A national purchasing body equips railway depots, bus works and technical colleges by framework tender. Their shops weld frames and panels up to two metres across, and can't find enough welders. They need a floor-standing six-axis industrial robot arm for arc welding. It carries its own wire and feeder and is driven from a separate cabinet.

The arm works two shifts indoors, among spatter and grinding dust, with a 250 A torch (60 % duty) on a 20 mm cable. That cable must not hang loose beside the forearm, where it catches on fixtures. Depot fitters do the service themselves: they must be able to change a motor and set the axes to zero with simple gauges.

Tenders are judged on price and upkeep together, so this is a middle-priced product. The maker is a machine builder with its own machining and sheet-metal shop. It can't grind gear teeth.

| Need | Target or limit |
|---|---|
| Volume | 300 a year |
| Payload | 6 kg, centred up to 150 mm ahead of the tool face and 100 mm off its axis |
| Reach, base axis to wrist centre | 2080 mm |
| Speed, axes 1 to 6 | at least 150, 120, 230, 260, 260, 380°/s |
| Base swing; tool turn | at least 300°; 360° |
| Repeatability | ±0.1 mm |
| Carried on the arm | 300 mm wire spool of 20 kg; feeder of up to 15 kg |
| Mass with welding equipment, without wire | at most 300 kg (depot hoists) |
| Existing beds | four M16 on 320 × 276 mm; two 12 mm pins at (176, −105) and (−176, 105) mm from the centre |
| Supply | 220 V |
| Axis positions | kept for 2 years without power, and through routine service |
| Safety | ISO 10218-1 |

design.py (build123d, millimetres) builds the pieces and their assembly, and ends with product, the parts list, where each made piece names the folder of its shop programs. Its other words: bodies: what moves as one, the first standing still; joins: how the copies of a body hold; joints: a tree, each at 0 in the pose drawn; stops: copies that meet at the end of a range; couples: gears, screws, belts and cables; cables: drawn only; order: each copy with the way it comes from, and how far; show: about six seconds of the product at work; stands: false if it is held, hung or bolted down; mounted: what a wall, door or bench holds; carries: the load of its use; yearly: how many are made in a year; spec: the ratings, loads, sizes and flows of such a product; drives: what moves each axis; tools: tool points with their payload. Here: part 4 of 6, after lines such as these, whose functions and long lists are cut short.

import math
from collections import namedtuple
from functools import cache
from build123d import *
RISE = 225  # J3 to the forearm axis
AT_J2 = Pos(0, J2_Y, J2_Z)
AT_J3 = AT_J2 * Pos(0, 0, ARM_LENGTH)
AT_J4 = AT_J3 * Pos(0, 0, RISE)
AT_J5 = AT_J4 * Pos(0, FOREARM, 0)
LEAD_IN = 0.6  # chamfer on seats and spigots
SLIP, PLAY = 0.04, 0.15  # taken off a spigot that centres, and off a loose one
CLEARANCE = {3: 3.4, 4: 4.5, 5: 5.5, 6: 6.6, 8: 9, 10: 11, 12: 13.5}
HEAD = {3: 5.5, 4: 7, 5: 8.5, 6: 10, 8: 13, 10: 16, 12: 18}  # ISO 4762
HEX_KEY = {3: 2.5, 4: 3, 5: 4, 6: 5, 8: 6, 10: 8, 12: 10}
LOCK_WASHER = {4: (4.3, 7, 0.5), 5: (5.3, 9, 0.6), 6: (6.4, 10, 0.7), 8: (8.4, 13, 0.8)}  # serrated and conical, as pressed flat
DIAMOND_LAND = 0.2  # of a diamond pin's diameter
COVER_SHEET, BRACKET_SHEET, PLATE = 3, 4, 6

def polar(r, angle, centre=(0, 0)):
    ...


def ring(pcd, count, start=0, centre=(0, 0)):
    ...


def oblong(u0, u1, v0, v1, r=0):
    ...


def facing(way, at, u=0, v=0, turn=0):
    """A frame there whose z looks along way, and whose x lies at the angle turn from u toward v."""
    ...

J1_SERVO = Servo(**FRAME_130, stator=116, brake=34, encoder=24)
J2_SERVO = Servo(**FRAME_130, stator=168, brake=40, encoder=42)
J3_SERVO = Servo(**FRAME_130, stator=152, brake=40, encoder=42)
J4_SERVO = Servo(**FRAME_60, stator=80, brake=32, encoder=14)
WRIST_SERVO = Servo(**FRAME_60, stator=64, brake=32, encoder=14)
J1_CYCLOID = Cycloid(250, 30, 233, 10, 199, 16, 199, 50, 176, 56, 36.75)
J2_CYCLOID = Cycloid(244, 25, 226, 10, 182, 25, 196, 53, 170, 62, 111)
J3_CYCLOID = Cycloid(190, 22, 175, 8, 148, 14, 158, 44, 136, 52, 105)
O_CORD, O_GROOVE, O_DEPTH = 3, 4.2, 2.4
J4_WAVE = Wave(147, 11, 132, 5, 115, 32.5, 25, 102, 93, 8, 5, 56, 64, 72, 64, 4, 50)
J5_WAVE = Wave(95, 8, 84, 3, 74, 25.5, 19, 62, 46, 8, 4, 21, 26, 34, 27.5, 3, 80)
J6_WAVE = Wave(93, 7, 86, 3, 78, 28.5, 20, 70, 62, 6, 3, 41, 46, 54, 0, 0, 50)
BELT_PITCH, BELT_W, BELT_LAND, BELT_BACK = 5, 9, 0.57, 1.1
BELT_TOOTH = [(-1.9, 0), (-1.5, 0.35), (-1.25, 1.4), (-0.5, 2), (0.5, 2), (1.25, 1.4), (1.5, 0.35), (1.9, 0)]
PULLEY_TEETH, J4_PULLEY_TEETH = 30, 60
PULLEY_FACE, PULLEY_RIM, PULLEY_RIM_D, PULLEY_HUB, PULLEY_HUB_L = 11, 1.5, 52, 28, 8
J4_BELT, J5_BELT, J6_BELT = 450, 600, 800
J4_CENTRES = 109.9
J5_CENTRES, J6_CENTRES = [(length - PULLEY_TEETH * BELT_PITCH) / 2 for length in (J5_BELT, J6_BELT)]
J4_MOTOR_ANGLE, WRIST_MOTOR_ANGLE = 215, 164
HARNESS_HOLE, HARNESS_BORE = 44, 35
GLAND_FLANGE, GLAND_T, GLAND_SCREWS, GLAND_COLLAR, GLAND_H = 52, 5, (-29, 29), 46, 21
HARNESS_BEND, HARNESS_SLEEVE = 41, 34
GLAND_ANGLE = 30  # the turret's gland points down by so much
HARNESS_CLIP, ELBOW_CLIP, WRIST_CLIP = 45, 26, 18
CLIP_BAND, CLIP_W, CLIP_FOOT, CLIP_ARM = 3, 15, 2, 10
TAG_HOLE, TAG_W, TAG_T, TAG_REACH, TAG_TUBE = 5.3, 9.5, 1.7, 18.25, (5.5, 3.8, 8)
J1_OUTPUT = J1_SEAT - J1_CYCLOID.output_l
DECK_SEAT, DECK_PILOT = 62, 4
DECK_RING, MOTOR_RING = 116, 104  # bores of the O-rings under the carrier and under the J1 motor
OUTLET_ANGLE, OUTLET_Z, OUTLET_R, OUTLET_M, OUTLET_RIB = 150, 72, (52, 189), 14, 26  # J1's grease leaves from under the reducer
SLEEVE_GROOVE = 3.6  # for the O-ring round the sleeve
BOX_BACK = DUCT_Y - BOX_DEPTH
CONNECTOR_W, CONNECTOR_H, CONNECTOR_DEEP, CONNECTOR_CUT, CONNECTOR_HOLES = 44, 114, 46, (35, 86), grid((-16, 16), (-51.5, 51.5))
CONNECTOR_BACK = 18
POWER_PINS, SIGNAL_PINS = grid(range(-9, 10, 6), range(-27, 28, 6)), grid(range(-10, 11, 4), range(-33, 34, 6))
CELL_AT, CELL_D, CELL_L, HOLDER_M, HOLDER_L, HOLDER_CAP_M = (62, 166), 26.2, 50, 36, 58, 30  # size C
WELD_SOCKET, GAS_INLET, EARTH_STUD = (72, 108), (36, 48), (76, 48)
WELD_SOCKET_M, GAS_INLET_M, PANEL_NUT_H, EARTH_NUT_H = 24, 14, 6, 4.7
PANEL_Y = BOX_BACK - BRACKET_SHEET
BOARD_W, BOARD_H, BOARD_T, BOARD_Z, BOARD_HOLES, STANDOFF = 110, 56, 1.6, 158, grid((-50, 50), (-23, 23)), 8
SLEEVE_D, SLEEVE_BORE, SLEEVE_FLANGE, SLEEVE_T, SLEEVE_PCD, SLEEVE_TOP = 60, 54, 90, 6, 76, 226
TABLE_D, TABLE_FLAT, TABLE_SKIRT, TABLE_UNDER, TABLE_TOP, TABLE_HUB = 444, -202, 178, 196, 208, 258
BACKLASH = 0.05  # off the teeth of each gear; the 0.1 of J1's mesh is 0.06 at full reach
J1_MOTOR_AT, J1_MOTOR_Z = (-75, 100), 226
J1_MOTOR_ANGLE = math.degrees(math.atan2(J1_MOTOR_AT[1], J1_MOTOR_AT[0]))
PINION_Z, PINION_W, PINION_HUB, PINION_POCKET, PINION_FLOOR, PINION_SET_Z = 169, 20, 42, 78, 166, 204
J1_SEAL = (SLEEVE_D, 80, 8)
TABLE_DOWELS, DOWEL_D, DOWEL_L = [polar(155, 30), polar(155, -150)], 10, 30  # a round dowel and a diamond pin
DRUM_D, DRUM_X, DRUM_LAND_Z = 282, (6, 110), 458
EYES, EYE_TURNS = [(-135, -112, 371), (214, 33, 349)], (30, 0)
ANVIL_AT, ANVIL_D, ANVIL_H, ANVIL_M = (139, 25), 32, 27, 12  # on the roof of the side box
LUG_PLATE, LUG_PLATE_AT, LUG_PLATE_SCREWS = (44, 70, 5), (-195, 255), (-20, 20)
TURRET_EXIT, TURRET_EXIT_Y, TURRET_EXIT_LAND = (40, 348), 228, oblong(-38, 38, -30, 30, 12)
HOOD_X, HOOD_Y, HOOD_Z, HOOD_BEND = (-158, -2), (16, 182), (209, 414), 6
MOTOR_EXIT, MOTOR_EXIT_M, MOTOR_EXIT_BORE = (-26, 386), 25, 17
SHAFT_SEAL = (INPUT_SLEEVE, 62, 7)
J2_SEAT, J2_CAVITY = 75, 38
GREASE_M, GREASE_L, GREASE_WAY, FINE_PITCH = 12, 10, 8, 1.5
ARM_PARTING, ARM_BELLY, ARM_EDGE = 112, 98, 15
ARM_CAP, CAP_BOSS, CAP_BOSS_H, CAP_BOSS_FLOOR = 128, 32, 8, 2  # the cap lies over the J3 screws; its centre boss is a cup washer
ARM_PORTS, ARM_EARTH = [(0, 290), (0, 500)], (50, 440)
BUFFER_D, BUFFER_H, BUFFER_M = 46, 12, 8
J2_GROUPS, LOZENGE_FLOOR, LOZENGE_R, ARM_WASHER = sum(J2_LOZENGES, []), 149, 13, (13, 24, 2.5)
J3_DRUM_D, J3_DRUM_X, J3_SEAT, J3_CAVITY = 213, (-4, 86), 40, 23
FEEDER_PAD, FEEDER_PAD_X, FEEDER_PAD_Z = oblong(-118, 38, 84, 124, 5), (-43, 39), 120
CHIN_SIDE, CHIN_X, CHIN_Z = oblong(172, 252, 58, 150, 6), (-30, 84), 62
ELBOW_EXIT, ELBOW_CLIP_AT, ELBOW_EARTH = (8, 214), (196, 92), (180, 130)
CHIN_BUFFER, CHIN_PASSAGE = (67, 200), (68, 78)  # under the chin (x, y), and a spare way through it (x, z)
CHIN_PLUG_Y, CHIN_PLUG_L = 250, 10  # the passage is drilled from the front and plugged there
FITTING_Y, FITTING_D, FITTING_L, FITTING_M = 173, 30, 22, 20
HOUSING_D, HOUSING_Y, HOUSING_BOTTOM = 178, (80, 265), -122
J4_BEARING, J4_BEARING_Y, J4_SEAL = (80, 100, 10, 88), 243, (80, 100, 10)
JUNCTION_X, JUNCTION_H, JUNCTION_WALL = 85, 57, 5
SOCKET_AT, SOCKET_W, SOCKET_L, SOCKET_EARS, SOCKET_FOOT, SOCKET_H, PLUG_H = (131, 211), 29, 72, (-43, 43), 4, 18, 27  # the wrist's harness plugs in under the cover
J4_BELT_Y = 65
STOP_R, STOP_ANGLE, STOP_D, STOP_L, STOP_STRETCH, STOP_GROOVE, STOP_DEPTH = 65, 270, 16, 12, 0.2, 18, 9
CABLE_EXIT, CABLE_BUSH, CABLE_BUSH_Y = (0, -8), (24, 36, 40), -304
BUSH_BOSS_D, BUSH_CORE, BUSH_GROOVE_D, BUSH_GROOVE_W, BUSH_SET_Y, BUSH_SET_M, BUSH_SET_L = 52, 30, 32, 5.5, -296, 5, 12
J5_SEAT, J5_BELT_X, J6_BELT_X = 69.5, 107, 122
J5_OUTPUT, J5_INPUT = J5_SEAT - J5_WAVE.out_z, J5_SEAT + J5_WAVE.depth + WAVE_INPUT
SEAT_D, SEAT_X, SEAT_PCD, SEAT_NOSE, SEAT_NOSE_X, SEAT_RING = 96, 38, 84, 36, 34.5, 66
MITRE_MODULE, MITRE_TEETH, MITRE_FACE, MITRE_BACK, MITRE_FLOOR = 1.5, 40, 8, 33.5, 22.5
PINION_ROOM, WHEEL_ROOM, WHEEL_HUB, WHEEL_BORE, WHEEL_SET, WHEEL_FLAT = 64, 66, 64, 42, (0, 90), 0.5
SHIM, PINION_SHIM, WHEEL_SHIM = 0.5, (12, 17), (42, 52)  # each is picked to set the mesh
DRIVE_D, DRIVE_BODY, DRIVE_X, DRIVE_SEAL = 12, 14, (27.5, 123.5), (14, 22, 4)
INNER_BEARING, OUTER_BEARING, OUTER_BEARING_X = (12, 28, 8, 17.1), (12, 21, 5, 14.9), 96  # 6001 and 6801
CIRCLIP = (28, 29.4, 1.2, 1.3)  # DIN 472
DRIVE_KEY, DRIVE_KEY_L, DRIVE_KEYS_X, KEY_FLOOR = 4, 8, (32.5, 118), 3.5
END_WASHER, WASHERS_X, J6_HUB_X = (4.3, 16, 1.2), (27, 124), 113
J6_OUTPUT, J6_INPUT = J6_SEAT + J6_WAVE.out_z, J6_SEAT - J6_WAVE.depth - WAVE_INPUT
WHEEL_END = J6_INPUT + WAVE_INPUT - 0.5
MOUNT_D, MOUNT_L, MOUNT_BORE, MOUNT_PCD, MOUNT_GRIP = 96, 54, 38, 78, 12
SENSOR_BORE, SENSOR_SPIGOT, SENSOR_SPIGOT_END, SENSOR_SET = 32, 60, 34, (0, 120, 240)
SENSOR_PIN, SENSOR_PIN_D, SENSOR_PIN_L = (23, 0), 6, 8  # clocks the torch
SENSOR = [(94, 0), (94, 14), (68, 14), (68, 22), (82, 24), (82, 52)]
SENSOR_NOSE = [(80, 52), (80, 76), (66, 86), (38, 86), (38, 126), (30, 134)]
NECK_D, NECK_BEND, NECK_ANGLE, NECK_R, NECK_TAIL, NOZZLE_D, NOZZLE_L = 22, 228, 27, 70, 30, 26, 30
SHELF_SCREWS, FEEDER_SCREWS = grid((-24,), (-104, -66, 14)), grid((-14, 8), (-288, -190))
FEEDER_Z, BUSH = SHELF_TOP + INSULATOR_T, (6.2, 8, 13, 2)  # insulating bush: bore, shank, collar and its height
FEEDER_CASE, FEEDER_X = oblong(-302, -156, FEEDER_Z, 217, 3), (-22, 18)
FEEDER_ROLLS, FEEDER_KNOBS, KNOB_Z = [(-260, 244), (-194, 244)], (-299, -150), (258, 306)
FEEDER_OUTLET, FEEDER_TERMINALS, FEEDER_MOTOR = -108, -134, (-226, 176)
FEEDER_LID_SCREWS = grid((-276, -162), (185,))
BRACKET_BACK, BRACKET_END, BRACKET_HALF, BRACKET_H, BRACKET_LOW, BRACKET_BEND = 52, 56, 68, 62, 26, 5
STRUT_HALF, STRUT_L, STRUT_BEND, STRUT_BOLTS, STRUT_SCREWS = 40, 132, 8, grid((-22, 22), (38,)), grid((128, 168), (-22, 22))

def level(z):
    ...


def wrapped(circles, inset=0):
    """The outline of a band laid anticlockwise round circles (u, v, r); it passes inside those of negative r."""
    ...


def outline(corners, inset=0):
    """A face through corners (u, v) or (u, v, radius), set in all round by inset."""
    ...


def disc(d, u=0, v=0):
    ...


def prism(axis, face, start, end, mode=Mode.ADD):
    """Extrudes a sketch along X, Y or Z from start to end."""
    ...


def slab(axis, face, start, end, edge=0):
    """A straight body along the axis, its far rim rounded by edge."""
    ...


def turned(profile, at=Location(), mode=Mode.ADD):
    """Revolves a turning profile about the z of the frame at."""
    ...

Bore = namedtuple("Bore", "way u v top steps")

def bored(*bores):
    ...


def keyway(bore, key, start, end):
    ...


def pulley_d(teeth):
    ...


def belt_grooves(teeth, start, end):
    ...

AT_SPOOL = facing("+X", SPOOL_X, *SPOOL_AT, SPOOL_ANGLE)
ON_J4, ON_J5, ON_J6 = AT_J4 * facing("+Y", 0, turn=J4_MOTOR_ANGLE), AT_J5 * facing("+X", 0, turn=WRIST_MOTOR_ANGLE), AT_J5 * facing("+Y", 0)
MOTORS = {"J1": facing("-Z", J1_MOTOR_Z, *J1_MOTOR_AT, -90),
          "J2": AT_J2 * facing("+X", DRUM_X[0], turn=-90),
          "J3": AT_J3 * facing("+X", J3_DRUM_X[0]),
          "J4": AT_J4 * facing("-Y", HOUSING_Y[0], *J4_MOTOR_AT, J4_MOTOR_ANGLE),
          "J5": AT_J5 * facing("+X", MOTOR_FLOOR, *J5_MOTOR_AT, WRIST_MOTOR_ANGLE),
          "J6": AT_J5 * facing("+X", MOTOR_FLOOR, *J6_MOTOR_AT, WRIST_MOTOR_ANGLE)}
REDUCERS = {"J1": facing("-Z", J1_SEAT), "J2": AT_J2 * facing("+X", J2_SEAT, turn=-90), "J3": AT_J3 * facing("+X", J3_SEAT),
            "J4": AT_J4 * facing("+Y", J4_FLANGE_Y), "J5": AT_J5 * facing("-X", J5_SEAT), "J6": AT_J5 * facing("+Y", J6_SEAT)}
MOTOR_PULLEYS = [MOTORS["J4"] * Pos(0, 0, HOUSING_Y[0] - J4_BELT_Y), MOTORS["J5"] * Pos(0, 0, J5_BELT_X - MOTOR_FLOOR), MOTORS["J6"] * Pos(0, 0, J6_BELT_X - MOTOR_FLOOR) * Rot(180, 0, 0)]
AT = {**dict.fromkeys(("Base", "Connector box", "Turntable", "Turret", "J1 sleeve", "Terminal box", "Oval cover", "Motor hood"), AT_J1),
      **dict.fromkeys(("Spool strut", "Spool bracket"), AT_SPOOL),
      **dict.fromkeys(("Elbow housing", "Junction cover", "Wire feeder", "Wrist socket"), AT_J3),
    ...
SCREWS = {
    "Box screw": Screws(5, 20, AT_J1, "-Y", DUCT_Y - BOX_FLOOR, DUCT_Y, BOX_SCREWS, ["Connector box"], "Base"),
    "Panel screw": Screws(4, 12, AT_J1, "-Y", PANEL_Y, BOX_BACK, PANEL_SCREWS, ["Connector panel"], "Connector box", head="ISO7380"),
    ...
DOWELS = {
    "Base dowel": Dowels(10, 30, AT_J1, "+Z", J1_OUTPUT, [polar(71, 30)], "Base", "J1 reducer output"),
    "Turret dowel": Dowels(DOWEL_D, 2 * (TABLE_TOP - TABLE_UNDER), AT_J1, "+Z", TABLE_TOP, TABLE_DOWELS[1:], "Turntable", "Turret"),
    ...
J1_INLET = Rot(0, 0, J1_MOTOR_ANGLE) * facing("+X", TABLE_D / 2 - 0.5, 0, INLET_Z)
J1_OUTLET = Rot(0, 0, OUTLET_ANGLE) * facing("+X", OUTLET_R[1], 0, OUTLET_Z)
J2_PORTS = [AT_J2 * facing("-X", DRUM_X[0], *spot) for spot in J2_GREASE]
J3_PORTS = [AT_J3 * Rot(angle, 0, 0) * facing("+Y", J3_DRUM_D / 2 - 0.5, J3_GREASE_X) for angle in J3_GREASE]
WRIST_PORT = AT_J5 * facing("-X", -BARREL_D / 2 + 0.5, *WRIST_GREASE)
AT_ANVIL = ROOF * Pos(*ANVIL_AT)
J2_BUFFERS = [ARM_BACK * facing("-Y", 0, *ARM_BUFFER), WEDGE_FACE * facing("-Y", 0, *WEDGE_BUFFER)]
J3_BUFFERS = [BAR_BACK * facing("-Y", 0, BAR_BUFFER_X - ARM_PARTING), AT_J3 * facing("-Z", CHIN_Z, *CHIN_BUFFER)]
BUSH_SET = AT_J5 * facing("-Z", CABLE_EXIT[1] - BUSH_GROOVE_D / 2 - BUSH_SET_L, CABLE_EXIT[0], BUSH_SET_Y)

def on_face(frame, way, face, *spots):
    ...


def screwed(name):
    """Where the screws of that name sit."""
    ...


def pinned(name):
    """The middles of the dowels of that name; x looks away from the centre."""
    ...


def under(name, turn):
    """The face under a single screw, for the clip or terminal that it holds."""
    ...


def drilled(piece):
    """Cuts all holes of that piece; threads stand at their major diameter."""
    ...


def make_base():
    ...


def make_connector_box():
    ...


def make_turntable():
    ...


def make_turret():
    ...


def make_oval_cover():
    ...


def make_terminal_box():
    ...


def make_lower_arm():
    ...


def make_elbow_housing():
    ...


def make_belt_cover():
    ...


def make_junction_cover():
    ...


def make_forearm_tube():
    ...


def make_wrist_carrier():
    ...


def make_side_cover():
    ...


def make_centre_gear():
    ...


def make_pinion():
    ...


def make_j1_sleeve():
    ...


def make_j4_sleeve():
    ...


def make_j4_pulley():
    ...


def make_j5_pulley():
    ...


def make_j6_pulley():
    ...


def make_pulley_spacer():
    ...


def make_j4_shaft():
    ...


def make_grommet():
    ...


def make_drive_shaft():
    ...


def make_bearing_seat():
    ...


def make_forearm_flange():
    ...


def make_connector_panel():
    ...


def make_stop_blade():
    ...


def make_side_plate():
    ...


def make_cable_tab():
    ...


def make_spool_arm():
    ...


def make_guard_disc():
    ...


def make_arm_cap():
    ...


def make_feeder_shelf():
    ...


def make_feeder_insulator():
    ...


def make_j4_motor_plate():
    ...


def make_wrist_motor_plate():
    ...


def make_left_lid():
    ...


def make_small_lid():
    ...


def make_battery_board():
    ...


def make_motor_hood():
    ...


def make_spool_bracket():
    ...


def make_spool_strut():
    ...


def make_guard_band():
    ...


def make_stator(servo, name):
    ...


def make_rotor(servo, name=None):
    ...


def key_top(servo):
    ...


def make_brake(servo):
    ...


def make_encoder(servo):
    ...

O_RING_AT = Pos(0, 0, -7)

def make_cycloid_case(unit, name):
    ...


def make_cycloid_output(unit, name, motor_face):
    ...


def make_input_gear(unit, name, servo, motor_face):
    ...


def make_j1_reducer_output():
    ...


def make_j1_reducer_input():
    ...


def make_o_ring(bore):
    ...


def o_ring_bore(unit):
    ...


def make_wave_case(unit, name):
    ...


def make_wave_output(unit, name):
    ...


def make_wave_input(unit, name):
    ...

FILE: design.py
# ================================================================ belts, pulleys and mitre gears
def make_belt(length, teeth, centres):
    """Round a pulley of so many teeth at the origin and the motor's pulley on x."""
    big, small = [n * BELT_PITCH / math.tau for n in (teeth, PULLEY_TEETH)]
    lean = math.asin((big - small) / centres)
    arcs, span = (small * (math.pi / 2 - lean), big * (math.pi / 2 + lean)), centres * math.cos(lean)

    def inside(run, depth):
        """The point so deep under the land, so far along the pitch line from the motor's end."""
        half = sum(arcs) + span
        run = (run * 2 * half / length + half) % (2 * half) - half
        side, run, depth = math.copysign(1, run), abs(run), depth + BELT_LAND
        if run < arcs[0]:
            u, v = polar(small - depth, math.degrees(run / small), (centres, 0))
        elif run < arcs[0] + span:
            u, v = polar(run - arcs[0], 180 - math.degrees(lean), polar(small - depth, 90 - math.degrees(lean), (centres, 0)))
        else:
            u, v = polar(big - depth, 180 - math.degrees((half - run) / big))
        return u, side * v

    with BuildPart() as belt:
        with BuildSketch():
            add(wrapped([(0, 0, big + BELT_BACK), (centres, 0, small + BELT_BACK)]))
            Polygon(*[inside(run + along_it, depth) for run in range(0, length, BELT_PITCH) for along_it, depth in BELT_TOOTH], align=None, mode=Mode.SUBTRACT)
        extrude(amount=BELT_W / 2, both=True)
    return belt.part


PULLEY_SET_Z = PULLEY_FACE / 2 + PULLEY_RIM + PULLEY_HUB_L / 2


def make_motor_pulley():
    face, rim, end = PULLEY_FACE / 2, PULLEY_FACE / 2 + PULLEY_RIM, PULLEY_FACE / 2 + PULLEY_RIM + PULLEY_HUB_L
    bore, d = J4_SERVO.shaft, pulley_d(PULLEY_TEETH)
    with BuildPart() as pulley:
        turned([(bore, -rim, 0.4), (PULLEY_RIM_D, -rim), (PULLEY_RIM_D, -face), (d, -face), (d, face), (PULLEY_RIM_D, face), (PULLEY_RIM_D, rim), (PULLEY_HUB, rim), (PULLEY_HUB, end, 0.4), (bore, end, 0.4)])
        belt_grooves(PULLEY_TEETH, -face, face)
        keyway(bore, J4_SERVO.key, -rim, end)
        prism("X", disc(4, 0, PULLEY_SET_Z), 0, PULLEY_HUB, Mode.SUBTRACT)
    return pulley.part


def mitre_teeth(phase):
    """A mitre gear's blank with its teeth; the cones meet at the origin."""
    cone, m = MITRE_MODULE * MITRE_TEETH / math.sqrt(2), MITRE_MODULE
    inner = 1 - MITRE_FACE / cone

    def on_cone(height, scale_=1):
        return scale_ * (cone + height) / math.sqrt(2), scale_ * (cone - height) / math.sqrt(2)

    def gap(scale_):
        base = cone * math.cos(math.radians(20))
        involute = lambda r: math.tan(math.acos(base / r)) - math.acos(base / r)
        flank = []
        for height in (-1.25 * m, -0.6 * m, 0, 0.55 * m, 1.1 * m):
            half = ((math.pi * m / 2 + BACKLASH) / (2 * cone) + involute(cone + height) - involute(cone)) * (cone + height)
            flank.append((*on_cone(height, scale_), half * scale_))
        return Wire.make_polygon([(r, side * half, z) for side in (1, -1) for r, z, half in flank[::side]])

    tip, toe, toe_root, heel = on_cone(m), on_cone(m, inner), on_cone(-2 * m, inner), on_cone(-3 * m)
    turned([(0, toe_root[1]), *[(2 * r, z) for r, z in (toe_root, toe, tip, heel)], (2 * heel[0], MITRE_BACK), (0, MITRE_BACK)])
    cutter = Solid.make_loft([gap(inner - 0.03), gap(1.03)], ruled=True)
    add([Rot(0, 0, 360 * (k + phase) / MITRE_TEETH) * cutter for k in range(MITRE_TEETH)], mode=Mode.SUBTRACT)


def make_mitre_pinion():
    with BuildPart() as gear:
        mitre_teeth(0.5 - WRIST_MOTOR_ANGLE * MITRE_TEETH / 360 % 1)
        turned([(0, MITRE_BACK), (18.5, MITRE_BACK), (18.5, SEAT_X - 2), (PINION_SHIM[1], SEAT_X - 1.5), (PINION_SHIM[1], SEAT_X - SHIM), (0, SEAT_X - SHIM)])
        bored(Bore("-Z", 0, 0, MITRE_FLOOR + 3, [(END_WASHER[1] + 8, WASHERS_X[0], 0), (DRIVE_D, SEAT_X + 1, 0)]))
        keyway(DRIVE_D, DRIVE_KEY, MITRE_FLOOR, SEAT_X)
    return gear.part


def make_mitre_wheel():
    with BuildPart() as gear:
        mitre_teeth(0)
        turned([(0, MITRE_BACK), (WHEEL_HUB - 12, MITRE_BACK), (WHEEL_HUB, MITRE_BACK + 6), (WHEEL_HUB, WHEEL_END, 0.4), (0, WHEEL_END)])
        bored(Bore("+Z", 0, 0, WHEEL_END, [(J6_WAVE.in_d, J6_INPUT - SHIM, 0.4), (WHEEL_BORE, MITRE_FLOOR, 0)]))
        drilled("Mitre wheel")
    return gear.part


# ================================================================ standard parts
@cache
def make_screw(name):
    s = SCREWS[name]
    d, key = s.size, HEX_KEY[s.size]
    if s.head == "ISO7380":
        head, high, key = {4: 7.6, 5: 9.5, 6: 10.5, 8: 14}[d], 0.55 * d, HEX_KEY[d] - (1 if d > 4 else 0.5)
        top = [(head, 0), (head, 0.15 * high), (0.9 * head, 0.4 * high), (0.68 * head, 0.78 * high), (0.45 * head, high)]
    else:
        high, top = d, [(HEAD[d], 0), (HEAD[d], d, 0.1 * d)]
    with BuildPart() as screw:
        turned([(0, -s.length), (d, -s.length, 0.5), (d, 0), *top, (0, high)])
        hexagon(key, 0.45 * high, high, Mode.SUBTRACT)
    return screw.part


def hexagon(flats, start, end, mode=Mode.ADD):
    prism("Z", outline(ring(flats / math.cos(math.pi / 6), 6)), start, end, mode)


def make_dowel(name):
    d, length = DOWELS[name].size, DOWELS[name].length
    if not DOWELS[name].sliding:
        return make_ring(0, d, length, d / 12)
    head, land, flank = d - SLIP, DIAMOND_LAND * d, math.tan(math.radians(30))
    tip = (math.sqrt(head ** 2 - land ** 2) + land / flank) / 2
    with BuildPart() as pin:  # a round shank, and a head that keeps two lands, toward y
        turned([(0, 0), (d, 0, d / 12), (d, length / 2), (head, length / 2), (head, length, d / 12), (0, length)])
        prism("Z", disc(2 * d) - outline([(flank * tip, 0), (0, tip), (-flank * tip, 0), (0, -tip)]), length / 2, length, Mode.SUBTRACT)
    return pin.part


def doweled(name):
    """Where the dowels of that name stand."""
    return [at * Pos(0, 0, -DOWELS[name].length / 2) for at in pinned(name)]


def make_set_screw(d, length, key):
    with BuildPart() as screw:
        turned([(0, -length), (d, -length, 0.5), (d, 0), (0, 0)])
        hexagon(key, -length / 2, 0, Mode.SUBTRACT)
    return screw.part


def make_nut(d, flats, high):
    with BuildPart() as nut:
        hexagon(flats, 0, high)
        prism("Z", disc(d), 0, high, Mode.SUBTRACT)
    return nut.part


def make_lock_nut():
    with BuildPart() as nut:  # ISO 7040 M8
        hexagon(13, 0, 6.8)
        turned([(0, 6.8), (12.2, 6.8), (12.2, 9.2, 0.9), (0, 9.2)])
        prism("Z", disc(8), 0, 9.2, Mode.SUBTRACT)
    return nut.part


def make_ring(bore, d, width, chamfer_=0):
    with BuildPart() as part:
        turned([(bore, 0), (d, 0, chamfer_), (d, width, chamfer_), (bore, width)])
    return part.part


def make_inner_ring(bearing):
    return make_ring(bearing[0], bearing[3], bearing[2])


def make_outer_ring(bearing):
    return make_ring(bearing[3] + 0.1, bearing[1], bearing[2], 0.3)


def make_lip_seal(size):
    """The lip looks toward z."""
    d, od, w = size
    case = [(0.93, 0), (1, 0.1), (1, 0.9), (0.93, 1), (0.76, 1), (0.72, 0.28)]
    lip = [(0.3, 0.28), (0.25, 0.42), (0.36, 0.8), (0.3, 0.95), (0.23, 0.95), (0, 0.72), (0.205, 0.28), (0.22, 0)]
    with BuildPart() as seal:
        turned([(d + a * (od - d), b * w) for a, b in case] + [(d + 2 * a * w, b * w) for a, b in lip])
    return seal.part

def make_circlip():
    with BuildPart() as clip:
        prism("Z", disc(CIRCLIP[1]) - disc(CIRCLIP[0] - 3.4, 0.6, 0) - outline([(0, 0), polar(30, -20), polar(30, 20)]), 0, CIRCLIP[2])
    return clip.part


def make_key():
    with BuildPart() as key:
        with BuildSketch():
            SlotOverall(DRIVE_KEY_L, DRIVE_KEY)
        extrude(amount=DRIVE_KEY)
        chamfer(key.faces().sort_by(Axis.Z)[0].edges() + key.faces().sort_by(Axis.Z)[-1].edges(), 0.2)
    return key.part


def make_standoff():
    with BuildPart() as standoff:
        turned([(0, 0), (6.49, 0, 0.44), (6.49, STANDOFF, 0.44), (3, STANDOFF), (3, 2), (0, 2)])
        prism("Z", outline(ring(5.5 / math.cos(math.pi / 6), 6, 30)), 0, STANDOFF, Mode.INTERSECT)
        turned([(0, 0), (2.35, 0), (2.35, -0.75), (3, -0.75), (3, -6, 0.3), (0, -6)])
    return standoff.part


def make_eye_bolt():
    with BuildPart() as eye:  # DIN 580 M10
        turned([(0, -17), (10, -17, 0.8), (10, 0), (25, 0), (25, 3), (14, 8), (0, 8)])
        with Locations((0, 0, 24)):
            Torus(17.5, 5, rotation=(90, 0, 0))
    return eye.part


def gland_flange():
    turned([(HARNESS_BORE, -10, 1), (HARNESS_HOLE - 0.3, -10, 1), (HARNESS_HOLE - 0.3, 0), (HARNESS_BORE, 0)])
    flange = wrapped([(GLAND_SCREWS[1], 0, 7), (0, 0, GLAND_FLANGE / 2), (GLAND_SCREWS[0], 0, 7), (0, 0, GLAND_FLANGE / 2)])
    prism("Z", flange - [disc(HARNESS_BORE), *[disc(CLEARANCE[5], u) for u in GLAND_SCREWS]], 0, GLAND_T)


def make_harness_gland():
    with BuildPart() as gland:  # two halves and a slit insert, drawn as one
        gland_flange()
        turned([(HARNESS_BORE, GLAND_T), (GLAND_COLLAR, GLAND_T), (GLAND_COLLAR, GLAND_H, 2), (HARNESS_BORE, GLAND_H, 2)])
    return gland.part


def make_angled_gland():
    with BuildPart() as gland:  # it turns the harness toward y, and leads it out below the sweep of the arm's gland
        gland_flange()
        revolve(level(GLAND_T) * (disc(GLAND_COLLAR) - disc(HARNESS_BORE)), Axis((0, HARNESS_BEND, GLAND_T), (-1, 0, 0)), GLAND_ANGLE)
    return gland.part


def make_harness_elbow():
    with BuildPart() as elbow:  # it turns the harness toward y, and keeps it clear of the feeder's sweep
        gland_flange()
        revolve(level(GLAND_T) * (disc(HARNESS_BORE + 6) - disc(HARNESS_BORE)), Axis((0, HARNESS_BEND, GLAND_T), (-1, 0, 0)), 90)
    return elbow.part


def make_motor_gland():
    with BuildPart() as gland:
        turned([(0, -9), (MOTOR_EXIT_M, -9, 0.8), (MOTOR_EXIT_M, 0), (29, 0), (29, 30, 4), (0, 30)])
        hexagon(30, 1, 7)
        hexagon(30, 14, 23)
        prism("Z", disc(MOTOR_EXIT_BORE), -9, 30, Mode.SUBTRACT)
    return gland.part


def clip_eye(d):
    """The middle of a P-clip's loop, from its screw; the cables run along y."""
    return d / 2 + CLIP_ARM, 0, d / 2 + CLIP_BAND


def make_clip(d):
    reach, _, high = clip_eye(d)
    with BuildPart() as clip:
        prism("Y", disc(d + 2 * CLIP_BAND - 0.2, reach, high), -CLIP_W / 2, CLIP_W / 2)
        prism("Z", outline(oblong(-CLIP_W / 2, reach, -CLIP_W / 2, CLIP_W / 2)) - disc(CLEARANCE[6]), 0, CLIP_FOOT)
        prism("Y", disc(d, reach, high), -CLIP_W, CLIP_W, Mode.SUBTRACT)
    return clip.part


def make_earth_tag():
    d, bore, long = TAG_TUBE
    with BuildPart() as tag:
        prism("Z", wrapped([(0, 0, TAG_W / 2), (TAG_REACH - long, 0, bore / 2)]) - disc(TAG_HOLE), 0, TAG_T)
        turned([(0, -long), (d - 0.1, -long), (d - 0.1, 0), (bore, 0), (bore, 3 - long), (0, 3 - long)], facing("+X", TAG_REACH, 0, d / 2))
    return tag.part


def make_fitting(m, stem, d, length, bore=0, socket=0):
    """A round head on a threaded stem, with a socket in its top or a bore right through."""
    with BuildPart() as fitting:
        turned([(bore, -stem), (m, -stem, 0.8), (m, 0), (d, 0), (d, length, 1.5), *([(socket, length), (socket, length / 3)] if socket else [(bore, length)]), *[(bore, length / 3)] * bool(socket)])
    return fitting.part


def make_panel_connector(name, pins, pin_d):
    (w, h), deep = CONNECTOR_CUT, CONNECTOR_DEEP
    with BuildPart() as connector:
        prism("Z", outline(oblong(-CONNECTOR_W / 2, CONNECTOR_W / 2, -CONNECTOR_H / 2, CONNECTOR_H / 2, 4)), 0, 4)
        prism("Z", outline(oblong(-w / 2 - 3, w / 2 + 3, -h / 2 - 3, h / 2 + 3, 5)), 4, deep - 8)
        prism("Z", outline(oblong(-w / 2 + 1, w / 2 - 1, -h / 2 + 1, h / 2 - 1, 2)), -CONNECTOR_BACK, 0)
        for end in (-1, 1):  # locking levers
            prism("Z", outline(oblong(-CONNECTOR_W / 2 - 2, CONNECTOR_W / 2 + 2, end * 32 - 13, end * 32 + 13, 3)), 10, deep)
        prism("Z", outline(oblong(-w / 2, w / 2, -h / 2, h / 2, 3)), 8, deep, Mode.SUBTRACT)
        add([slab("Z", disc(pin_d, u, v), 8, 22) for u, v in pins])
        drilled(name)
    return connector.part


def make_cell_holder():
    floor = -4 - CELL_L
    with BuildPart() as holder:  # its contact spring is not drawn
        turned([(0, -HOLDER_L), (HOLDER_CAP_M + 2, -HOLDER_L, 1), (HOLDER_CAP_M + 2, -14), (HOLDER_M, -14, 0.8), (HOLDER_M, 0), (HOLDER_M + 6, 0), (HOLDER_M + 6, 4, 1),
                (HOLDER_CAP_M, 4), (HOLDER_CAP_M, -5), (CELL_D + 0.8, -5), (CELL_D + 0.8, floor), (0, floor)])
    return holder.part


def make_cell():
    with BuildPart() as cell:
        turned([(0, 0), (CELL_D, 0, 0.5), (CELL_D, CELL_L - 1.5, 0.5), (7, CELL_L - 1.5), (7, CELL_L), (0, CELL_L)])
    return cell.part


def socket_plan(inset=0, ears=0):
    (y, z), length = SOCKET_AT, SOCKET_L / 2 + ears
    return outline(oblong(y - SOCKET_W / 2, y + SOCKET_W / 2, z - length, z + length, 5), inset)


def make_wrist_socket():
    top = JUNCTION_X + SOCKET_H
    with BuildPart() as socket:
        prism("X", socket_plan(ears=12), JUNCTION_X, JUNCTION_X + SOCKET_FOOT)
        prism("X", socket_plan(), JUNCTION_X, top)
        prism("X", socket_plan(3), top - 6, top, Mode.SUBTRACT)
        drilled("Wrist socket")
    return socket.part


def make_wrist_plug():
    seat = JUNCTION_X + SOCKET_H
    with BuildPart() as plug:
        add(slab("X", socket_plan(), seat, seat + PLUG_H, 3))
        prism("X", socket_plan(3.1), seat - 5.5, seat)
    return plug.part


def make_cup_washer():
    with BuildPart() as washer:
        turned([(8.4, 0), (CAP_BOSS, 0), (CAP_BOSS, CAP_BOSS_H, 0.8), (14.5, CAP_BOSS_H), (14.5, CAP_BOSS_FLOOR), (8.4, CAP_BOSS_FLOOR)])
    return washer.part


def make_cable_bush():
    """Its two halves interlock, so the set screw holds both"""
    (bore, seat, length), groove = CABLE_BUSH, BUSH_SET_Y - CABLE_BUSH_Y
    with BuildPart() as bush:
        add(make_ring(bore, seat - PLAY, length, 1))
        prism("Z", disc(seat) - disc(BUSH_GROOVE_D), groove - BUSH_GROOVE_W / 2, groove + BUSH_GROOVE_W / 2, Mode.SUBTRACT)
    return bush.part


def make_insulating_bush():
    bore, shank, collar, high = BUSH
    with BuildPart() as bush:
        turned([(bore, -high), (collar, -high), (collar, 0), (shank, 0), (shank, PLATE - 0.2, 0.3), (bore, PLATE - 0.2)])
    return bush.part


def make_earth_terminal():
    w, h, t = LUG_PLATE
    with BuildPart() as terminal:
        prism("Z", outline(oblong(-w / 2, w / 2, -h / 2, h / 2, 4)), 0, t)
        prism("Z", disc(12), -12, 0)
        prism("Z", outline(oblong(-14, 14, -12, 12, 2)), t, t + 8)
        prism("Y", outline([(-10, t), (10, t), (10, 44, 8), (-10, 44, 8)]) - disc(8, 0, 34), -3, 3)
        drilled("Earth terminal")
    return terminal.part


# ================================================================ welding equipment
def make_spool_hub():
    with BuildPart() as hub:  # takes a 300 mm spool of bore 52
        turned([(38, 0), (84, 0), (84, 15, 2), (51, 15), (51, 119), (62, 119, 1), (62, 129, 3), (38, 129, 1)])
        drilled("Spool hub")
    return hub.part


def make_wire_feeder():
    (left, right), (rear, front), top = FEEDER_X, (FEEDER_CASE[0][0], FEEDER_CASE[1][0]), FEEDER_CASE[2][1]
    with BuildPart() as feeder:
        prism("X", outline(FEEDER_CASE), left, right)
        prism("X", outline(oblong(rear - 11, front + 13, top - 14, top + 47, 4)), left + 1, left + 13)
        for (y, z), knob in zip(FEEDER_ROLLS, FEEDER_KNOBS):  # pressure roll, its arm and its knob
            add(slab("X", disc(36, y, z), left + 9, right - 6, 2))
            add(slab("X", disc(12, y, z), left + 10, right - 1, 1))
            prism("X", wrapped([(y, z + 5, 26), (knob, z + 3, 7)]), left + 8, 3)
            turned([(0, top - 8), (11, top - 8), (11, KNOB_Z[0] - 2), (20, KNOB_Z[0]), (24, KNOB_Z[0] + 16), (24, KNOB_Z[1], 2), (0, KNOB_Z[1])], Pos(0, knob))
        for start, end in ((rear - 15, rear + 14), (front - 10, FEEDER_OUTLET - 16)):  # wire inlet and torch connection
            prism("Y", outline(oblong(left + 4, right - 2, RISE - 20, RISE + 19, 4)), start, end)
        turned([(0, rear - 36), (10, rear - 36, 1), (13, rear - 12), (13, front), (28, front), (28, FEEDER_OUTLET, 2), (0, FEEDER_OUTLET)], facing("+Y", 0, 0, RISE))
        prism("X", outline([(rear - 62, top + 60), (front - 24, top + 40), (front - 24, top + 58), (rear - 62, top + 72)]), left - 4, left + 3)  # cover lever
        prism("Y", outline(oblong(left + 2, right - 3, FEEDER_Z + 22, FEEDER_Z + 66, 3)), front - 5, FEEDER_TERMINALS)
        turned([(0, 0), (18, 0), (18, 52, 2), (12, 52), (12, 68, 1), (6, 68), (6, 84), (0, 84)], facing("+X", 0, front + 11, FEEDER_Z + 52))  # gas valve
        prism("X", outline(oblong(rear - 8, rear + 8, FEEDER_Z + 12, FEEDER_Z + 22, 2)), left - 24, left + 5)
        turned([(0, FEEDER_Z + 6), (20, FEEDER_Z + 6, 3), (20, FEEDER_Z + 30, 3), (5, FEEDER_Z + 30), (4, FEEDER_Z + 70), (0, FEEDER_Z + 70)], Pos(left - 22, rear - 3))
        turned([(0, -2), (64, -2), (64, 24, 3), (56, 24), (56, 62, 4), (0, 62)], facing("-X", left, *FEEDER_MOTOR))  # motor
        add([slab("X", disc(7, y, z), right - 1, right + 2, 1) for y, z in FEEDER_LID_SCREWS])
        drilled("Wire feeder")
    return feeder.part


def make_sensor_flange():
    spigot = SENSOR_SPIGOT - SLIP
    with BuildPart() as flange:
        turned([(SENSOR_BORE, -3), (MOUNT_BORE - SLIP, -3, LEAD_IN), (MOUNT_BORE - SLIP, 0), *SENSOR[:4], (spigot, SENSOR[3][1]), (spigot, SENSOR_SPIGOT_END, 1), (SENSOR_BORE, SENSOR_SPIGOT_END)])
        turned([(0, 0), (SENSOR_PIN_D - 0.01, 0), (SENSOR_PIN_D - 0.01, SENSOR_PIN_L, LEAD_IN), (0, SENSOR_PIN_L)], Pos(*SENSOR_PIN, SENSOR_SPIGOT_END))
        drilled("Sensor flange")
    return flange.part


def make_collision_sensor():
    with BuildPart() as sensor:  # the neck is keyed in it
        turned([(SENSOR_SPIGOT, SENSOR[3][1]), *SENSOR[3:], (0, SENSOR[-1][1]), (0, SENSOR_SPIGOT_END + 0.5), (SENSOR_SPIGOT, SENSOR_SPIGOT_END + 0.5)])
        drilled("Collision sensor")
    return sensor.part


NECK_END = Pos(0, NECK_R, NECK_BEND) * Rot(-NECK_ANGLE, 0, 0) * Pos(0, -NECK_R, NECK_TAIL)


def make_torch_neck():
    with BuildPart() as neck:
        turned([(0, SENSOR_NOSE[0][1]), *SENSOR_NOSE, (NECK_D, SENSOR_NOSE[-1][1]), (NECK_D, NECK_BEND), (0, NECK_BEND)])
        revolve(level(NECK_BEND) * disc(NECK_D), Axis((0, NECK_R, NECK_BEND), (-1, 0, 0)), NECK_ANGLE)
        turned([(0, -NECK_TAIL), (NECK_D, -NECK_TAIL), (NECK_D, 0), (6, 0), (6, NOZZLE_L - 2, 1), (0, NOZZLE_L - 2)], NECK_END)
    return neck.part


def make_gas_nozzle():
    with BuildPart() as nozzle:
        turned([(NECK_D, -10), (NOZZLE_D, -10, 1), (NOZZLE_D, NOZZLE_L / 2), (20, NOZZLE_L), (16, NOZZLE_L), (18, 0), (NECK_D, 0)])
    return nozzle.part


# ================================================================ assembly
GREASE_PLUGS = [J1_INLET, *J2_PORTS, *J3_PORTS, WRIST_PORT]
GLANDS = [facing("+Y", TURRET_EXIT_Y, *TURRET_EXIT), AT_J2 * facing("-X", ARM_BELLY, *ARM_PORTS[0]), AT_J3 * facing("-Z", CHIN_Z, *ELBOW_EXIT)]
AT_HARNESS_ELBOW, AT_CELL = AT_J2 * facing("-X", ARM_BELLY, *ARM_PORTS[1], 90), facing("-Y", PANEL_Y, *CELL_AT)
HARNESS_CLIPS, AT_ELBOW_CLIP = [under("Base clip screw", 180), under("Table clip screw", 180)], under("Elbow clip screw", -90)
WRIST_CLIPS = [under("Wrist clip screw", 90), under("Shaft clip screw", 180)]
# The paint is left off under the earth tags.
EARTH_TAGS = [facing("+Y", BOX_BACK + EARTH_NUT_H, *EARTH_STUD, 120), under("Arm earth screw", 80), under("Elbow earth screw", 0), under("Wrist earth screw", 0)]

if __name__ == "__main__":
    standoff, eye, nut, arm_washer, bush = make_standoff(), make_eye_bolt(), make_lock_nut(), make_ring(*ARM_WASHER), make_insulating_bush()
    grease_plug, input_seal = make_set_screw(GREASE_M, GREASE_L, 6), make_lip_seal(SHAFT_SEAL)
    harness_gland, arm_buffer, elbow_buffer = make_harness_gland(), make_fitting(BUFFER_M, 12, BUFFER_D, BUFFER_H), make_fitting(BUFFER_M, 10, FITTING_D, FITTING_L)
    clip, wrist_clip, tag, earth_nut = make_clip(HARNESS_CLIP), make_clip(WRIST_CLIP), make_earth_tag(), make_nut(5, 8, EARTH_NUT_H)
    motor_pulley, set_screw, key, washer = make_motor_pulley(), make_set_screw(4, 5, 2), make_key(), make_ring(*END_WASHER)
    stator, rotor, brake, encoder = make_stator(WRIST_SERVO, "Wrist motor stator"), make_rotor(WRIST_SERVO), make_brake(WRIST_SERVO), make_encoder(WRIST_SERVO)
    motor_plate = make_wrist_motor_plate()
    wheel_set_screw, sensor_set_screw = make_set_screw(3, 5, 1.5), make_set_screw(6, 10, 3)
    lock_washer = {size: make_ring(*sizes) for size, sizes in LOCK_WASHER.items()}
    assembly = Compound(children=[
        AT["Base"] * make_base(),  # Base
        AT["Connector box"] * make_connector_box(),  # Connector box
        AT["Connector panel"] * make_connector_panel(),  # Connector panel
        AT["Battery board"] * make_battery_board(),  # Battery board
        AT["Panel connector"] * make_panel_connector("Panel connector", POWER_PINS, 2.5),  # Panel connector
        AT["Signal connector"] * make_panel_connector("Signal connector", SIGNAL_PINS, 1.6),  # Signal connector
        AT_CELL * make_cell_holder(),  # Cell holder
        facing("+Y", BOX_BACK, *CELL_AT) * make_nut(HOLDER_M, 44, PANEL_NUT_H),  # Holder nut
        AT_CELL * Pos(0, 0, -4 - CELL_L) * make_cell(),  # Cell
        AT_CELL * Pos(0, 0, 4) * make_fitting(HOLDER_CAP_M, 8, HOLDER_M + 2, 9),  # Holder cap
        AT["Stop blade"] * make_stop_blade(),  # Stop blade
        J1_OUTLET * make_set_screw(OUTLET_M, GREASE_L, 7),  # Drain plug
        *[at * make_dowel("Base dowel") for at in doweled("Base dowel")],  # Base dowel
        facing("-Y", PANEL_Y, *WELD_SOCKET) * make_fitting(WELD_SOCKET_M, 26, 36, 16, socket=13),  # Weld socket
        facing("+Y", BOX_BACK, *WELD_SOCKET) * make_nut(WELD_SOCKET_M, 32, PANEL_NUT_H),  # Socket nut
        facing("-Y", PANEL_Y, *GAS_INLET) * make_fitting(GAS_INLET_M, 20, 20, 24, bore=4),  # Gas inlet
        facing("+Y", BOX_BACK, *GAS_INLET) * make_nut(GAS_INLET_M, 19, PANEL_NUT_H),  # Inlet nut
        *[facing("+Y", y, *EARTH_STUD) * earth_nut for y in (BOX_BACK, BOX_BACK + EARTH_NUT_H + TAG_T)],  # Earth nut
        *[at * tag for at in EARTH_TAGS],  # Earth tag
        *[at * clip for at in HARNESS_CLIPS],  # Harness clip
        *[AT["Battery board"] * Pos(*spot, -STANDOFF) * standoff for spot in BOARD_HOLES],  # Standoff
        *[at * make_screw("Box screw") for at in screwed("Box screw")],  # Box screw
        *[at * make_screw("Panel screw") for at in screwed("Panel screw")],  # Panel screw
        *[at * make_screw("Connector screw") for at in screwed("Connector screw")],  # Connector screw
        *[at * make_screw("Signal screw") for at in screwed("Signal screw")],  # Signal screw
        *[at * make_screw("Blade screw") for at in screwed("Blade screw")],  # Blade screw
        *[at * make_screw("Earth screw") for at in screwed("Earth screw")],  # Earth screw
        *[at * make_screw("Board screw") for at in screwed("Board screw")],  # Board screw
        AT["Turntable"] * make_turntable(),  # Turntable
        AT["Turret"] * make_turret(),  # Turret
        AT["Centre gear"] * make_centre_gear(),  # Centre gear
        AT["Pinion"] * make_pinion(),  # Pinion
        AT["J1 sleeve"] * make_j1_sleeve(),  # J1 sleeve
        REDUCERS["J1"] * make_cycloid_case(J1_CYCLOID, "J1 reducer case"),  # J1 reducer case
        REDUCERS["J1"] * make_j1_reducer_output(),  # J1 reducer output
        REDUCERS["J1"] * make_j1_reducer_input(),  # J1 reducer input
        REDUCERS["J1"] * O_RING_AT * make_o_ring(o_ring_bore(J1_CYCLOID)),  # J1 O-ring
        MOTORS["J1"] * make_stator(J1_SERVO, "J1 motor stator"),  # J1 motor stator
        facing("-Z", J1_MOTOR_Z, *J1_MOTOR_AT, J1_MOTOR_ANGLE) * make_rotor(J1_SERVO),  # J1 motor rotor
        MOTORS["J1"] * make_brake(J1_SERVO),  # J1 brake
        MOTORS["J1"] * make_encoder(J1_SERVO),  # J1 encoder
        AT["Pinion"] * facing("+X", key_top(J1_SERVO) + 8, 0, PINION_SET_Z) * make_set_screw(6, 8, 3),  # Pinion set screw
        facing("-Z", TABLE_TOP) * make_lip_seal(J1_SEAL),  # J1 seal
        Pos(0, 0, J1_OUTPUT - O_DEPTH / 2) * make_o_ring(DECK_RING),  # Deck O-ring
        Pos(0, 0, DECK_SEAT + SLEEVE_GROOVE - O_CORD / 2) * make_o_ring(SLEEVE_D),  # Sleeve O-ring
        MOTORS["J1"] * Pos(0, 0, J1_SERVO.pilot_h + O_DEPTH / 2) * make_o_ring(MOTOR_RING),  # Motor O-ring
        Pos(*TABLE_DOWELS[0], TABLE_UNDER) * make_ring(0, DOWEL_D, DOWEL_L, 0.8),  # Dowel
        *[at * make_dowel("Turret dowel") for at in doweled("Turret dowel")],  # Turret dowel
        *[at * grease_plug for at in GREASE_PLUGS],  # Grease plug
        *[at * make_screw("J1 case screw") for at in screwed("J1 case screw")],  # J1 case screw
        *[at * make_screw("J1 carrier screw") for at in screwed("J1 carrier screw")],  # J1 carrier screw
        *[at * make_screw("Centre gear screw") for at in screwed("Centre gear screw")],  # Centre gear screw
        *[at * make_screw("J1 motor screw") for at in screwed("J1 motor screw")],  # J1 motor screw
        *[at * make_screw("J1 sleeve screw") for at in screwed("J1 sleeve screw")],  # J1 sleeve screw
        *[at * make_screw("Base clip screw") for at in screwed("Base clip screw")],  # Base clip screw
        *[at * make_screw("Table clip screw") for at in screwed("Table clip screw")],  # Table clip screw
        *[at * make_screw("Turret screw") for at in screwed("Turret screw")],  # Turret screw
        AT["Side plate"] * make_side_plate(),  # Side plate
        AT["Cable tab"] * make_cable_tab(),  # Cable tab
        AT["Terminal box"] * make_terminal_box(),  # Terminal box
        AT["Earth terminal"] * make_earth_terminal(),  # Earth terminal
        AT["Oval cover"] * make_oval_cover(),  # Oval cover
        AT["Motor hood"] * make_motor_hood(),  # Motor hood
        *[Pos(*spot) * Rot(0, 0, turn) * eye for spot, turn in zip(EYES, EYE_TURNS)],  # Eye bolt
        AT_ANVIL * make_fitting(ANVIL_M, 18, ANVIL_D, ANVIL_H),  # Stop anvil
        GLANDS[0] * make_angled_gland(),  # Angled gland
        *[at * harness_gland for at in GLANDS[1:]],  # Harness gland
        AT_HARNESS_ELBOW * make_harness_elbow(),  # Harness elbow
        facing("+Y", HOOD_Y[1] + COVER_SHEET, *MOTOR_EXIT) * make_motor_gland(),  # Motor gland
        facing("-Y", HOOD_Y[1], *MOTOR_EXIT, 30) * make_nut(MOTOR_EXIT_M, 32, PANEL_NUT_H),  # Gland nut
        *[at * make_screw("Side plate screw") for at in screwed("Side plate screw")],  # Side plate screw
        *[at * make_screw("Side cap screw") for at in screwed("Side cap screw")],  # Side cap screw
        *[at * make_screw("Tab screw") for at in screwed("Tab screw")],  # Tab screw
        *[at * make_screw("Terminal box screw") for at in screwed("Terminal box screw")],  # Terminal box screw
        *[at * make_screw("Terminal screw") for at in screwed("Terminal screw")],  # Terminal screw
        *[at * make_screw("Oval cover screw") for at in screwed("Oval cover screw")],  # Oval cover screw
        *[at * make_screw("Hood front screw") for at in screwed("Hood front screw")],  # Hood front screw
        *[at * make_screw("Hood top screw") for at in screwed("Hood top screw")],  # Hood top screw
        *[at * make_screw("Turret gland screw") for at in screwed("Turret gland screw")],  # Turret gland screw
        AT["Spool strut"] * make_spool_strut(),  # Spool strut
        AT["Spool bracket"] * make_spool_bracket(),  # Spool bracket
        AT["Spool arm"] * make_spool_arm(),  # Spool arm
        AT["Guard disc"] * make_guard_disc(),  # Guard disc
        AT["Guard band"] * make_guard_band(),  # Guard band
        AT["Spool hub"] * make_spool_hub(),  # Spool hub
        *[AT_SPOOL * facing("+X", BRACKET_END + PLATE, *spot) * nut for spot in STRUT_BOLTS],  # Bracket nut
        *[at * make_screw("Strut screw") for at in screwed("Strut screw")],  # Strut screw
        *[at * make_screw("Bracket bolt") for at in screwed("Bracket bolt")],  # Bracket bolt
        *[at * make_screw("Spool screw") for at in screwed("Spool screw")],  # Spool screw
        AT["Lower arm"] * make_lower_arm(),  # Lower arm
        AT["Arm cap"] * make_arm_cap(),  # Arm cap
        REDUCERS["J2"] * make_cycloid_case(J2_CYCLOID, "J2 reducer case"),  # J2 reducer case
        REDUCERS["J2"] * make_cycloid_output(J2_CYCLOID, "J2 reducer output", DRUM_X[0] - J2_SEAT),  # J2 reducer output
        REDUCERS["J2"] * make_input_gear(J2_CYCLOID, "J2 reducer input", J2_SERVO, DRUM_X[0] - J2_SEAT),  # J2 reducer input
        REDUCERS["J2"] * O_RING_AT * make_o_ring(o_ring_bore(J2_CYCLOID)),  # J2 O-ring
        MOTORS["J2"] * make_stator(J2_SERVO, "J2 motor stator"),  # J2 motor stator
        MOTORS["J2"] * make_rotor(J2_SERVO, "J2 motor rotor"),  # J2 motor rotor
        MOTORS["J2"] * make_brake(J2_SERVO),  # J2 brake
        MOTORS["J2"] * make_encoder(J2_SERVO),  # J2 encoder
        *[at * facing("+X", cavity - SHAFT_SEAL[2] - 1) * input_seal for at, cavity in ((AT_J2, J2_CAVITY), (AT_J3, J3_CAVITY))],  # Input seal
        *[at * arm_buffer for at in J2_BUFFERS],  # Arm buffer
        *[at * elbow_buffer for at in J3_BUFFERS],  # Elbow buffer
        *[at * arm_washer for at in on_face(AT_J2, "+X", LOZENGE_FLOOR, *J2_GROUPS)],  # Arm washer
        *[at * make_dowel("J2 dowel") for at in doweled("J2 dowel")],  # J2 dowel
        *[at * make_dowel("J3 dowel") for at in doweled("J3 dowel")],  # J3 dowel
        AT["Arm cap"] * Pos(0, 0, COVER_SHEET) * make_cup_washer(),  # Cap washer
        *[at * make_screw("J2 case screw") for at in screwed("J2 case screw")],  # J2 case screw
        *[at * make_screw("J2 arm screw") for at in screwed("J2 arm screw")],  # J2 arm screw
        *[at * make_screw("J2 draw bolt") for at in screwed("J2 draw bolt")],  # J2 draw bolt
        *[at * make_screw("J2 motor screw") for at in screwed("J2 motor screw")],  # J2 motor screw
        *[at * make_screw("Arm cap screw") for at in screwed("Arm cap screw")],  # Arm cap screw
        *[at * make_screw("Arm gland screw") for at in screwed("Arm gland screw")],  # Arm gland screw
        *[at * make_screw("Arm earth screw") for at in screwed("Arm earth screw")],  # Arm earth screw
        AT["Elbow housing"] * make_elbow_housing(),  # Elbow housing
        AT["Junction cover"] * make_junction_cover(),  # Junction cover
        AT["Feeder shelf"] * make_feeder_shelf(),  # Feeder shelf
        AT["Feeder insulator"] * make_feeder_insulator(),  # Feeder insulator
        *[at * bush for at in on_face(AT_J3, "+Z", FEEDER_PAD_Z, *FEEDER_SCREWS)],  # Insulating bush
        AT["Wrist socket"] * make_wrist_socket(),  # Wrist socket
        AT["Wrist socket"] * make_wrist_plug(),  # Wrist plug
        AT["Wire feeder"] * make_wire_feeder(),  # Wire feeder
        REDUCERS["J3"] * make_cycloid_case(J3_CYCLOID, "J3 reducer case"),  # J3 reducer case
        REDUCERS["J3"] * make_cycloid_output(J3_CYCLOID, "J3 reducer output", J3_DRUM_X[0] - J3_SEAT),  # J3 reducer output
        REDUCERS["J3"] * make_input_gear(J3_CYCLOID, "J3 reducer input", J3_SERVO, J3_DRUM_X[0] - J3_SEAT),  # J3 reducer input
        REDUCERS["J3"] * O_RING_AT * make_o_ring(o_ring_bore(J3_CYCLOID)),  # J3 O-ring
        MOTORS["J3"] * make_stator(J3_SERVO, "J3 motor stator"),  # J3 motor stator
        MOTORS["J3"] * make_rotor(J3_SERVO, "J3 motor rotor"),  # J3 motor rotor
        MOTORS["J3"] * make_brake(J3_SERVO),  # J3 brake
        MOTORS["J3"] * make_encoder(J3_SERVO),  # J3 encoder
        AT_J3 * facing("-Y", FITTING_Y, *CHIN_PASSAGE) * make_fitting(FITTING_M, 10, FITTING_D, FITTING_L, socket=16),  # Spare gland
        AT_J3 * facing("+Y", CHIN_PLUG_Y, *CHIN_PASSAGE) * make_set_screw(FITTING_M, CHIN_PLUG_L, 10),  # Chin plug
        AT_ELBOW_CLIP * make_clip(ELBOW_CLIP),  # Elbow clip
        *[at * make_screw("J3 case screw") for at in screwed("J3 case screw")],  # J3 case screw
        *[at * make_screw("J3 arm screw") for at in screwed("J3 arm screw")],  # J3 arm screw
        *[at * make_screw("J3 draw bolt") for at in screwed("J3 draw bolt")],  # J3 draw bolt
        *[at * make_screw("J3 motor screw") for at in screwed("J3 motor screw")],  # J3 motor screw
        *[at * make_screw("Elbow gland screw") for at in screwed("Elbow gland screw")],  # Elbow gland screw
        *[at * make_screw("Elbow clip screw") for at in screwed("Elbow clip screw")],  # Elbow clip screw
        *[at * make_screw("Elbow earth screw") for at in screwed("Elbow earth screw")],  # Elbow earth screw
        *[at * make_screw("Junction screw") for at in screwed("Junction screw")],  # Junction screw
        *[at * make_screw("Socket screw") for at in screwed("Socket screw")],  # Socket screw
        *[at * make_screw("Shelf screw") for at in screwed("Shelf screw")],  # Shelf screw
        *[at * make_screw("Feeder screw") for at in screwed("Feeder screw")],  # Feeder screw
        AT["Belt cover"] * make_belt_cover(),  # Belt cover
        AT["J4 sleeve"] * make_j4_sleeve(),  # J4 sleeve
        AT["J4 pulley"] * make_j4_pulley(),  # J4 pulley
        AT["J4 motor plate"] * make_j4_motor_plate(),  # J4 motor plate
        AT["J4 shaft"] * make_j4_shaft(),  # J4 shaft
        AT["J4 shaft"] * make_grommet(),  # Grommet
        *[at * make_dowel("Shaft dowel") for at in doweled("Shaft dowel")],  # Shaft dowel
        *[at * make_dowel("Rear tube dowel") for at in doweled("Rear tube dowel")],  # Rear tube dowel
        *[at * make_dowel("Front tube dowel") for at in doweled("Front tube dowel")],  # Front tube dowel
        AT["Forearm flange"] * make_forearm_flange(),  # Forearm flange
        *[at * make_dowel("Stop dowel") for at in doweled("Stop dowel")],  # Stop dowel
        *[at * make_ring(DOWEL_D - STOP_STRETCH, STOP_D, STOP_L, LEAD_IN) for at in pinned("Stop dowel")],  # J4 buffer
        AT["Forearm tube"] * make_forearm_tube(),  # Forearm tube

        REDUCERS["J4"] * make_wave_case(J4_WAVE, "J4 reducer case"),  # J4 reducer case
        REDUCERS["J4"] * make_wave_output(J4_WAVE, "J4 reducer output"),  # J4 reducer output
        REDUCERS["J4"] * make_wave_input(J4_WAVE, "J4 reducer input"),  # J4 reducer input
        MOTORS["J4"] * make_stator(J4_SERVO, "J4 motor stator"),  # J4 motor stator
        MOTORS["J4"] * make_rotor(J4_SERVO),  # J4 motor rotor
        MOTORS["J4"] * make_brake(J4_SERVO),  # J4 brake
        MOTORS["J4"] * make_encoder(J4_SERVO),  # J4 encoder
        *[at * motor_pulley for at in MOTOR_PULLEYS],  # Motor pulley
        *[at * facing("+X", PULLEY_HUB / 2, 0, PULLEY_SET_Z) * set_screw for at in MOTOR_PULLEYS],  # Pulley set screw
        ON_J4 * Pos(0, 0, J4_BELT_Y) * make_belt(J4_BELT, J4_PULLEY_TEETH, J4_CENTRES),  # J4 belt
        ON_J4 * Pos(0, 0, J4_BEARING_Y) * make_outer_ring(J4_BEARING),  # J4 bearing outer ring
        ON_J4 * Pos(0, 0, J4_BEARING_Y) * make_inner_ring(J4_BEARING),  # J4 bearing inner ring
        AT_J4 * facing("-Y", HOUSING_Y[1]) * make_lip_seal(J4_SEAL),  # J4 seal
        *[at * make_screw("J4 case screw") for at in screwed("J4 case screw")],  # J4 case screw
        *[at * make_screw("J4 shaft screw") for at in screwed("J4 shaft screw")],  # J4 shaft screw
        *[at * make_screw("Shaft clip screw") for at in screwed("Shaft clip screw")],  # Shaft clip screw
        *[at * make_screw("J4 pulley screw") for at in screwed("J4 pulley screw")],  # J4 pulley screw
        *[at * make_screw("J4 motor screw") for at in screwed("J4 motor screw")],  # J4 motor screw
        *[at * make_screw("J4 plate screw") for at in screwed("J4 plate screw")],  # J4 plate screw
        *[at * make_screw("Belt cover screw") for at in screwed("Belt cover screw")],  # Belt cover screw
        *[at * make_screw("J4 sleeve screw") for at in screwed("J4 sleeve screw")],  # J4 sleeve screw
        *[at * make_screw("Forearm flange screw") for at in screwed("Forearm flange screw")],  # Forearm flange screw
        *[at * make_screw("Rear tube screw") for at in screwed("Rear tube screw")],  # Rear tube screw
        *[at * make_screw("Front tube screw") for at in screwed("Front tube screw")],  # Front tube screw
        AT["Wrist carrier"] * make_wrist_carrier(),  # Wrist carrier
        AT["Side cover"] * make_side_cover(),  # Side cover
        AT["Left lid"] * make_left_lid(),  # Left lid
        AT["Small lid"] * make_small_lid(),  # Small lid
        AT["J5 pulley"] * make_j5_pulley(),  # J5 pulley
        AT["J6 pulley"] * make_j6_pulley(),  # J6 pulley
        AT["Pulley spacer"] * make_pulley_spacer(),  # Pulley spacer
        AT["Drive shaft"] * make_drive_shaft(),  # Drive shaft
        AT["Bearing seat"] * make_bearing_seat(),  # Bearing seat
        AT["Mitre pinion"] * make_mitre_pinion(),  # Mitre pinion
        REDUCERS["J5"] * make_wave_case(J5_WAVE, "J5 reducer case"),  # J5 reducer case
        REDUCERS["J5"] * make_wave_output(J5_WAVE, "J5 reducer output"),  # J5 reducer output
        REDUCERS["J5"] * make_wave_input(J5_WAVE, "J5 reducer input"),  # J5 reducer input
        *[MOTORS[joint] * stator for joint in ("J5", "J6")],  # Wrist motor stator
        *[MOTORS[joint] * rotor for joint in ("J5", "J6")],  # Wrist motor rotor
        *[MOTORS[joint] * brake for joint in ("J5", "J6")],  # Wrist brake
        *[MOTORS[joint] * encoder for joint in ("J5", "J6")],  # Wrist encoder
        *[MOTORS[joint] * motor_plate for joint in ("J5", "J6")],  # Wrist motor plate
        ON_J5 * Pos(0, 0, J5_BELT_X) * make_belt(J5_BELT, PULLEY_TEETH, J5_CENTRES),  # J5 belt
        ON_J5 * Pos(0, 0, J6_BELT_X) * make_belt(J6_BELT, PULLEY_TEETH, J6_CENTRES),  # J6 belt
        ON_J5 * Pos(0, 0, SEAT_X) * make_outer_ring(INNER_BEARING),  # Seat bearing outer ring
        ON_J5 * Pos(0, 0, SEAT_X) * make_inner_ring(INNER_BEARING),  # Seat bearing inner ring
        ON_J5 * Pos(0, 0, OUTER_BEARING_X) * make_outer_ring(OUTER_BEARING),  # Pulley bearing outer ring
        ON_J5 * Pos(0, 0, OUTER_BEARING_X) * make_inner_ring(OUTER_BEARING),  # Pulley bearing inner ring
        ON_J5 * Pos(0, 0, SEAT_X - CIRCLIP[2]) * make_circlip(),  # Circlip
        AT_J5 * facing("-X", J5_OUTPUT) * make_lip_seal(DRIVE_SEAL),  # Drive seal
        ON_J5 * Pos(0, 0, SEAT_X + O_DEPTH / 2) * make_o_ring(SEAT_RING),  # Seat O-ring
        ON_J5 * Pos(0, 0, SEAT_X - SHIM) * make_ring(*PINION_SHIM, SHIM),  # Pinion shim
        *[at * make_dowel("Seat dowel") for at in doweled("Seat dowel")],  # Seat dowel
        *[ON_J5 * facing("+X", KEY_FLOOR, 0, x, 90) * key for x in DRIVE_KEYS_X],  # Key
        *[ON_J5 * Pos(0, 0, x) * washer for x in (WASHERS_X[0] - END_WASHER[2], WASHERS_X[1])],  # End washer
        *[at * wrist_clip for at in WRIST_CLIPS],  # Wrist clip
        AT_J5 * facing("+Y", CABLE_BUSH_Y, *CABLE_EXIT) * make_cable_bush(),  # Cable bush
        BUSH_SET * make_set_screw(BUSH_SET_M, BUSH_SET_L, 2.5),  # Bush set screw
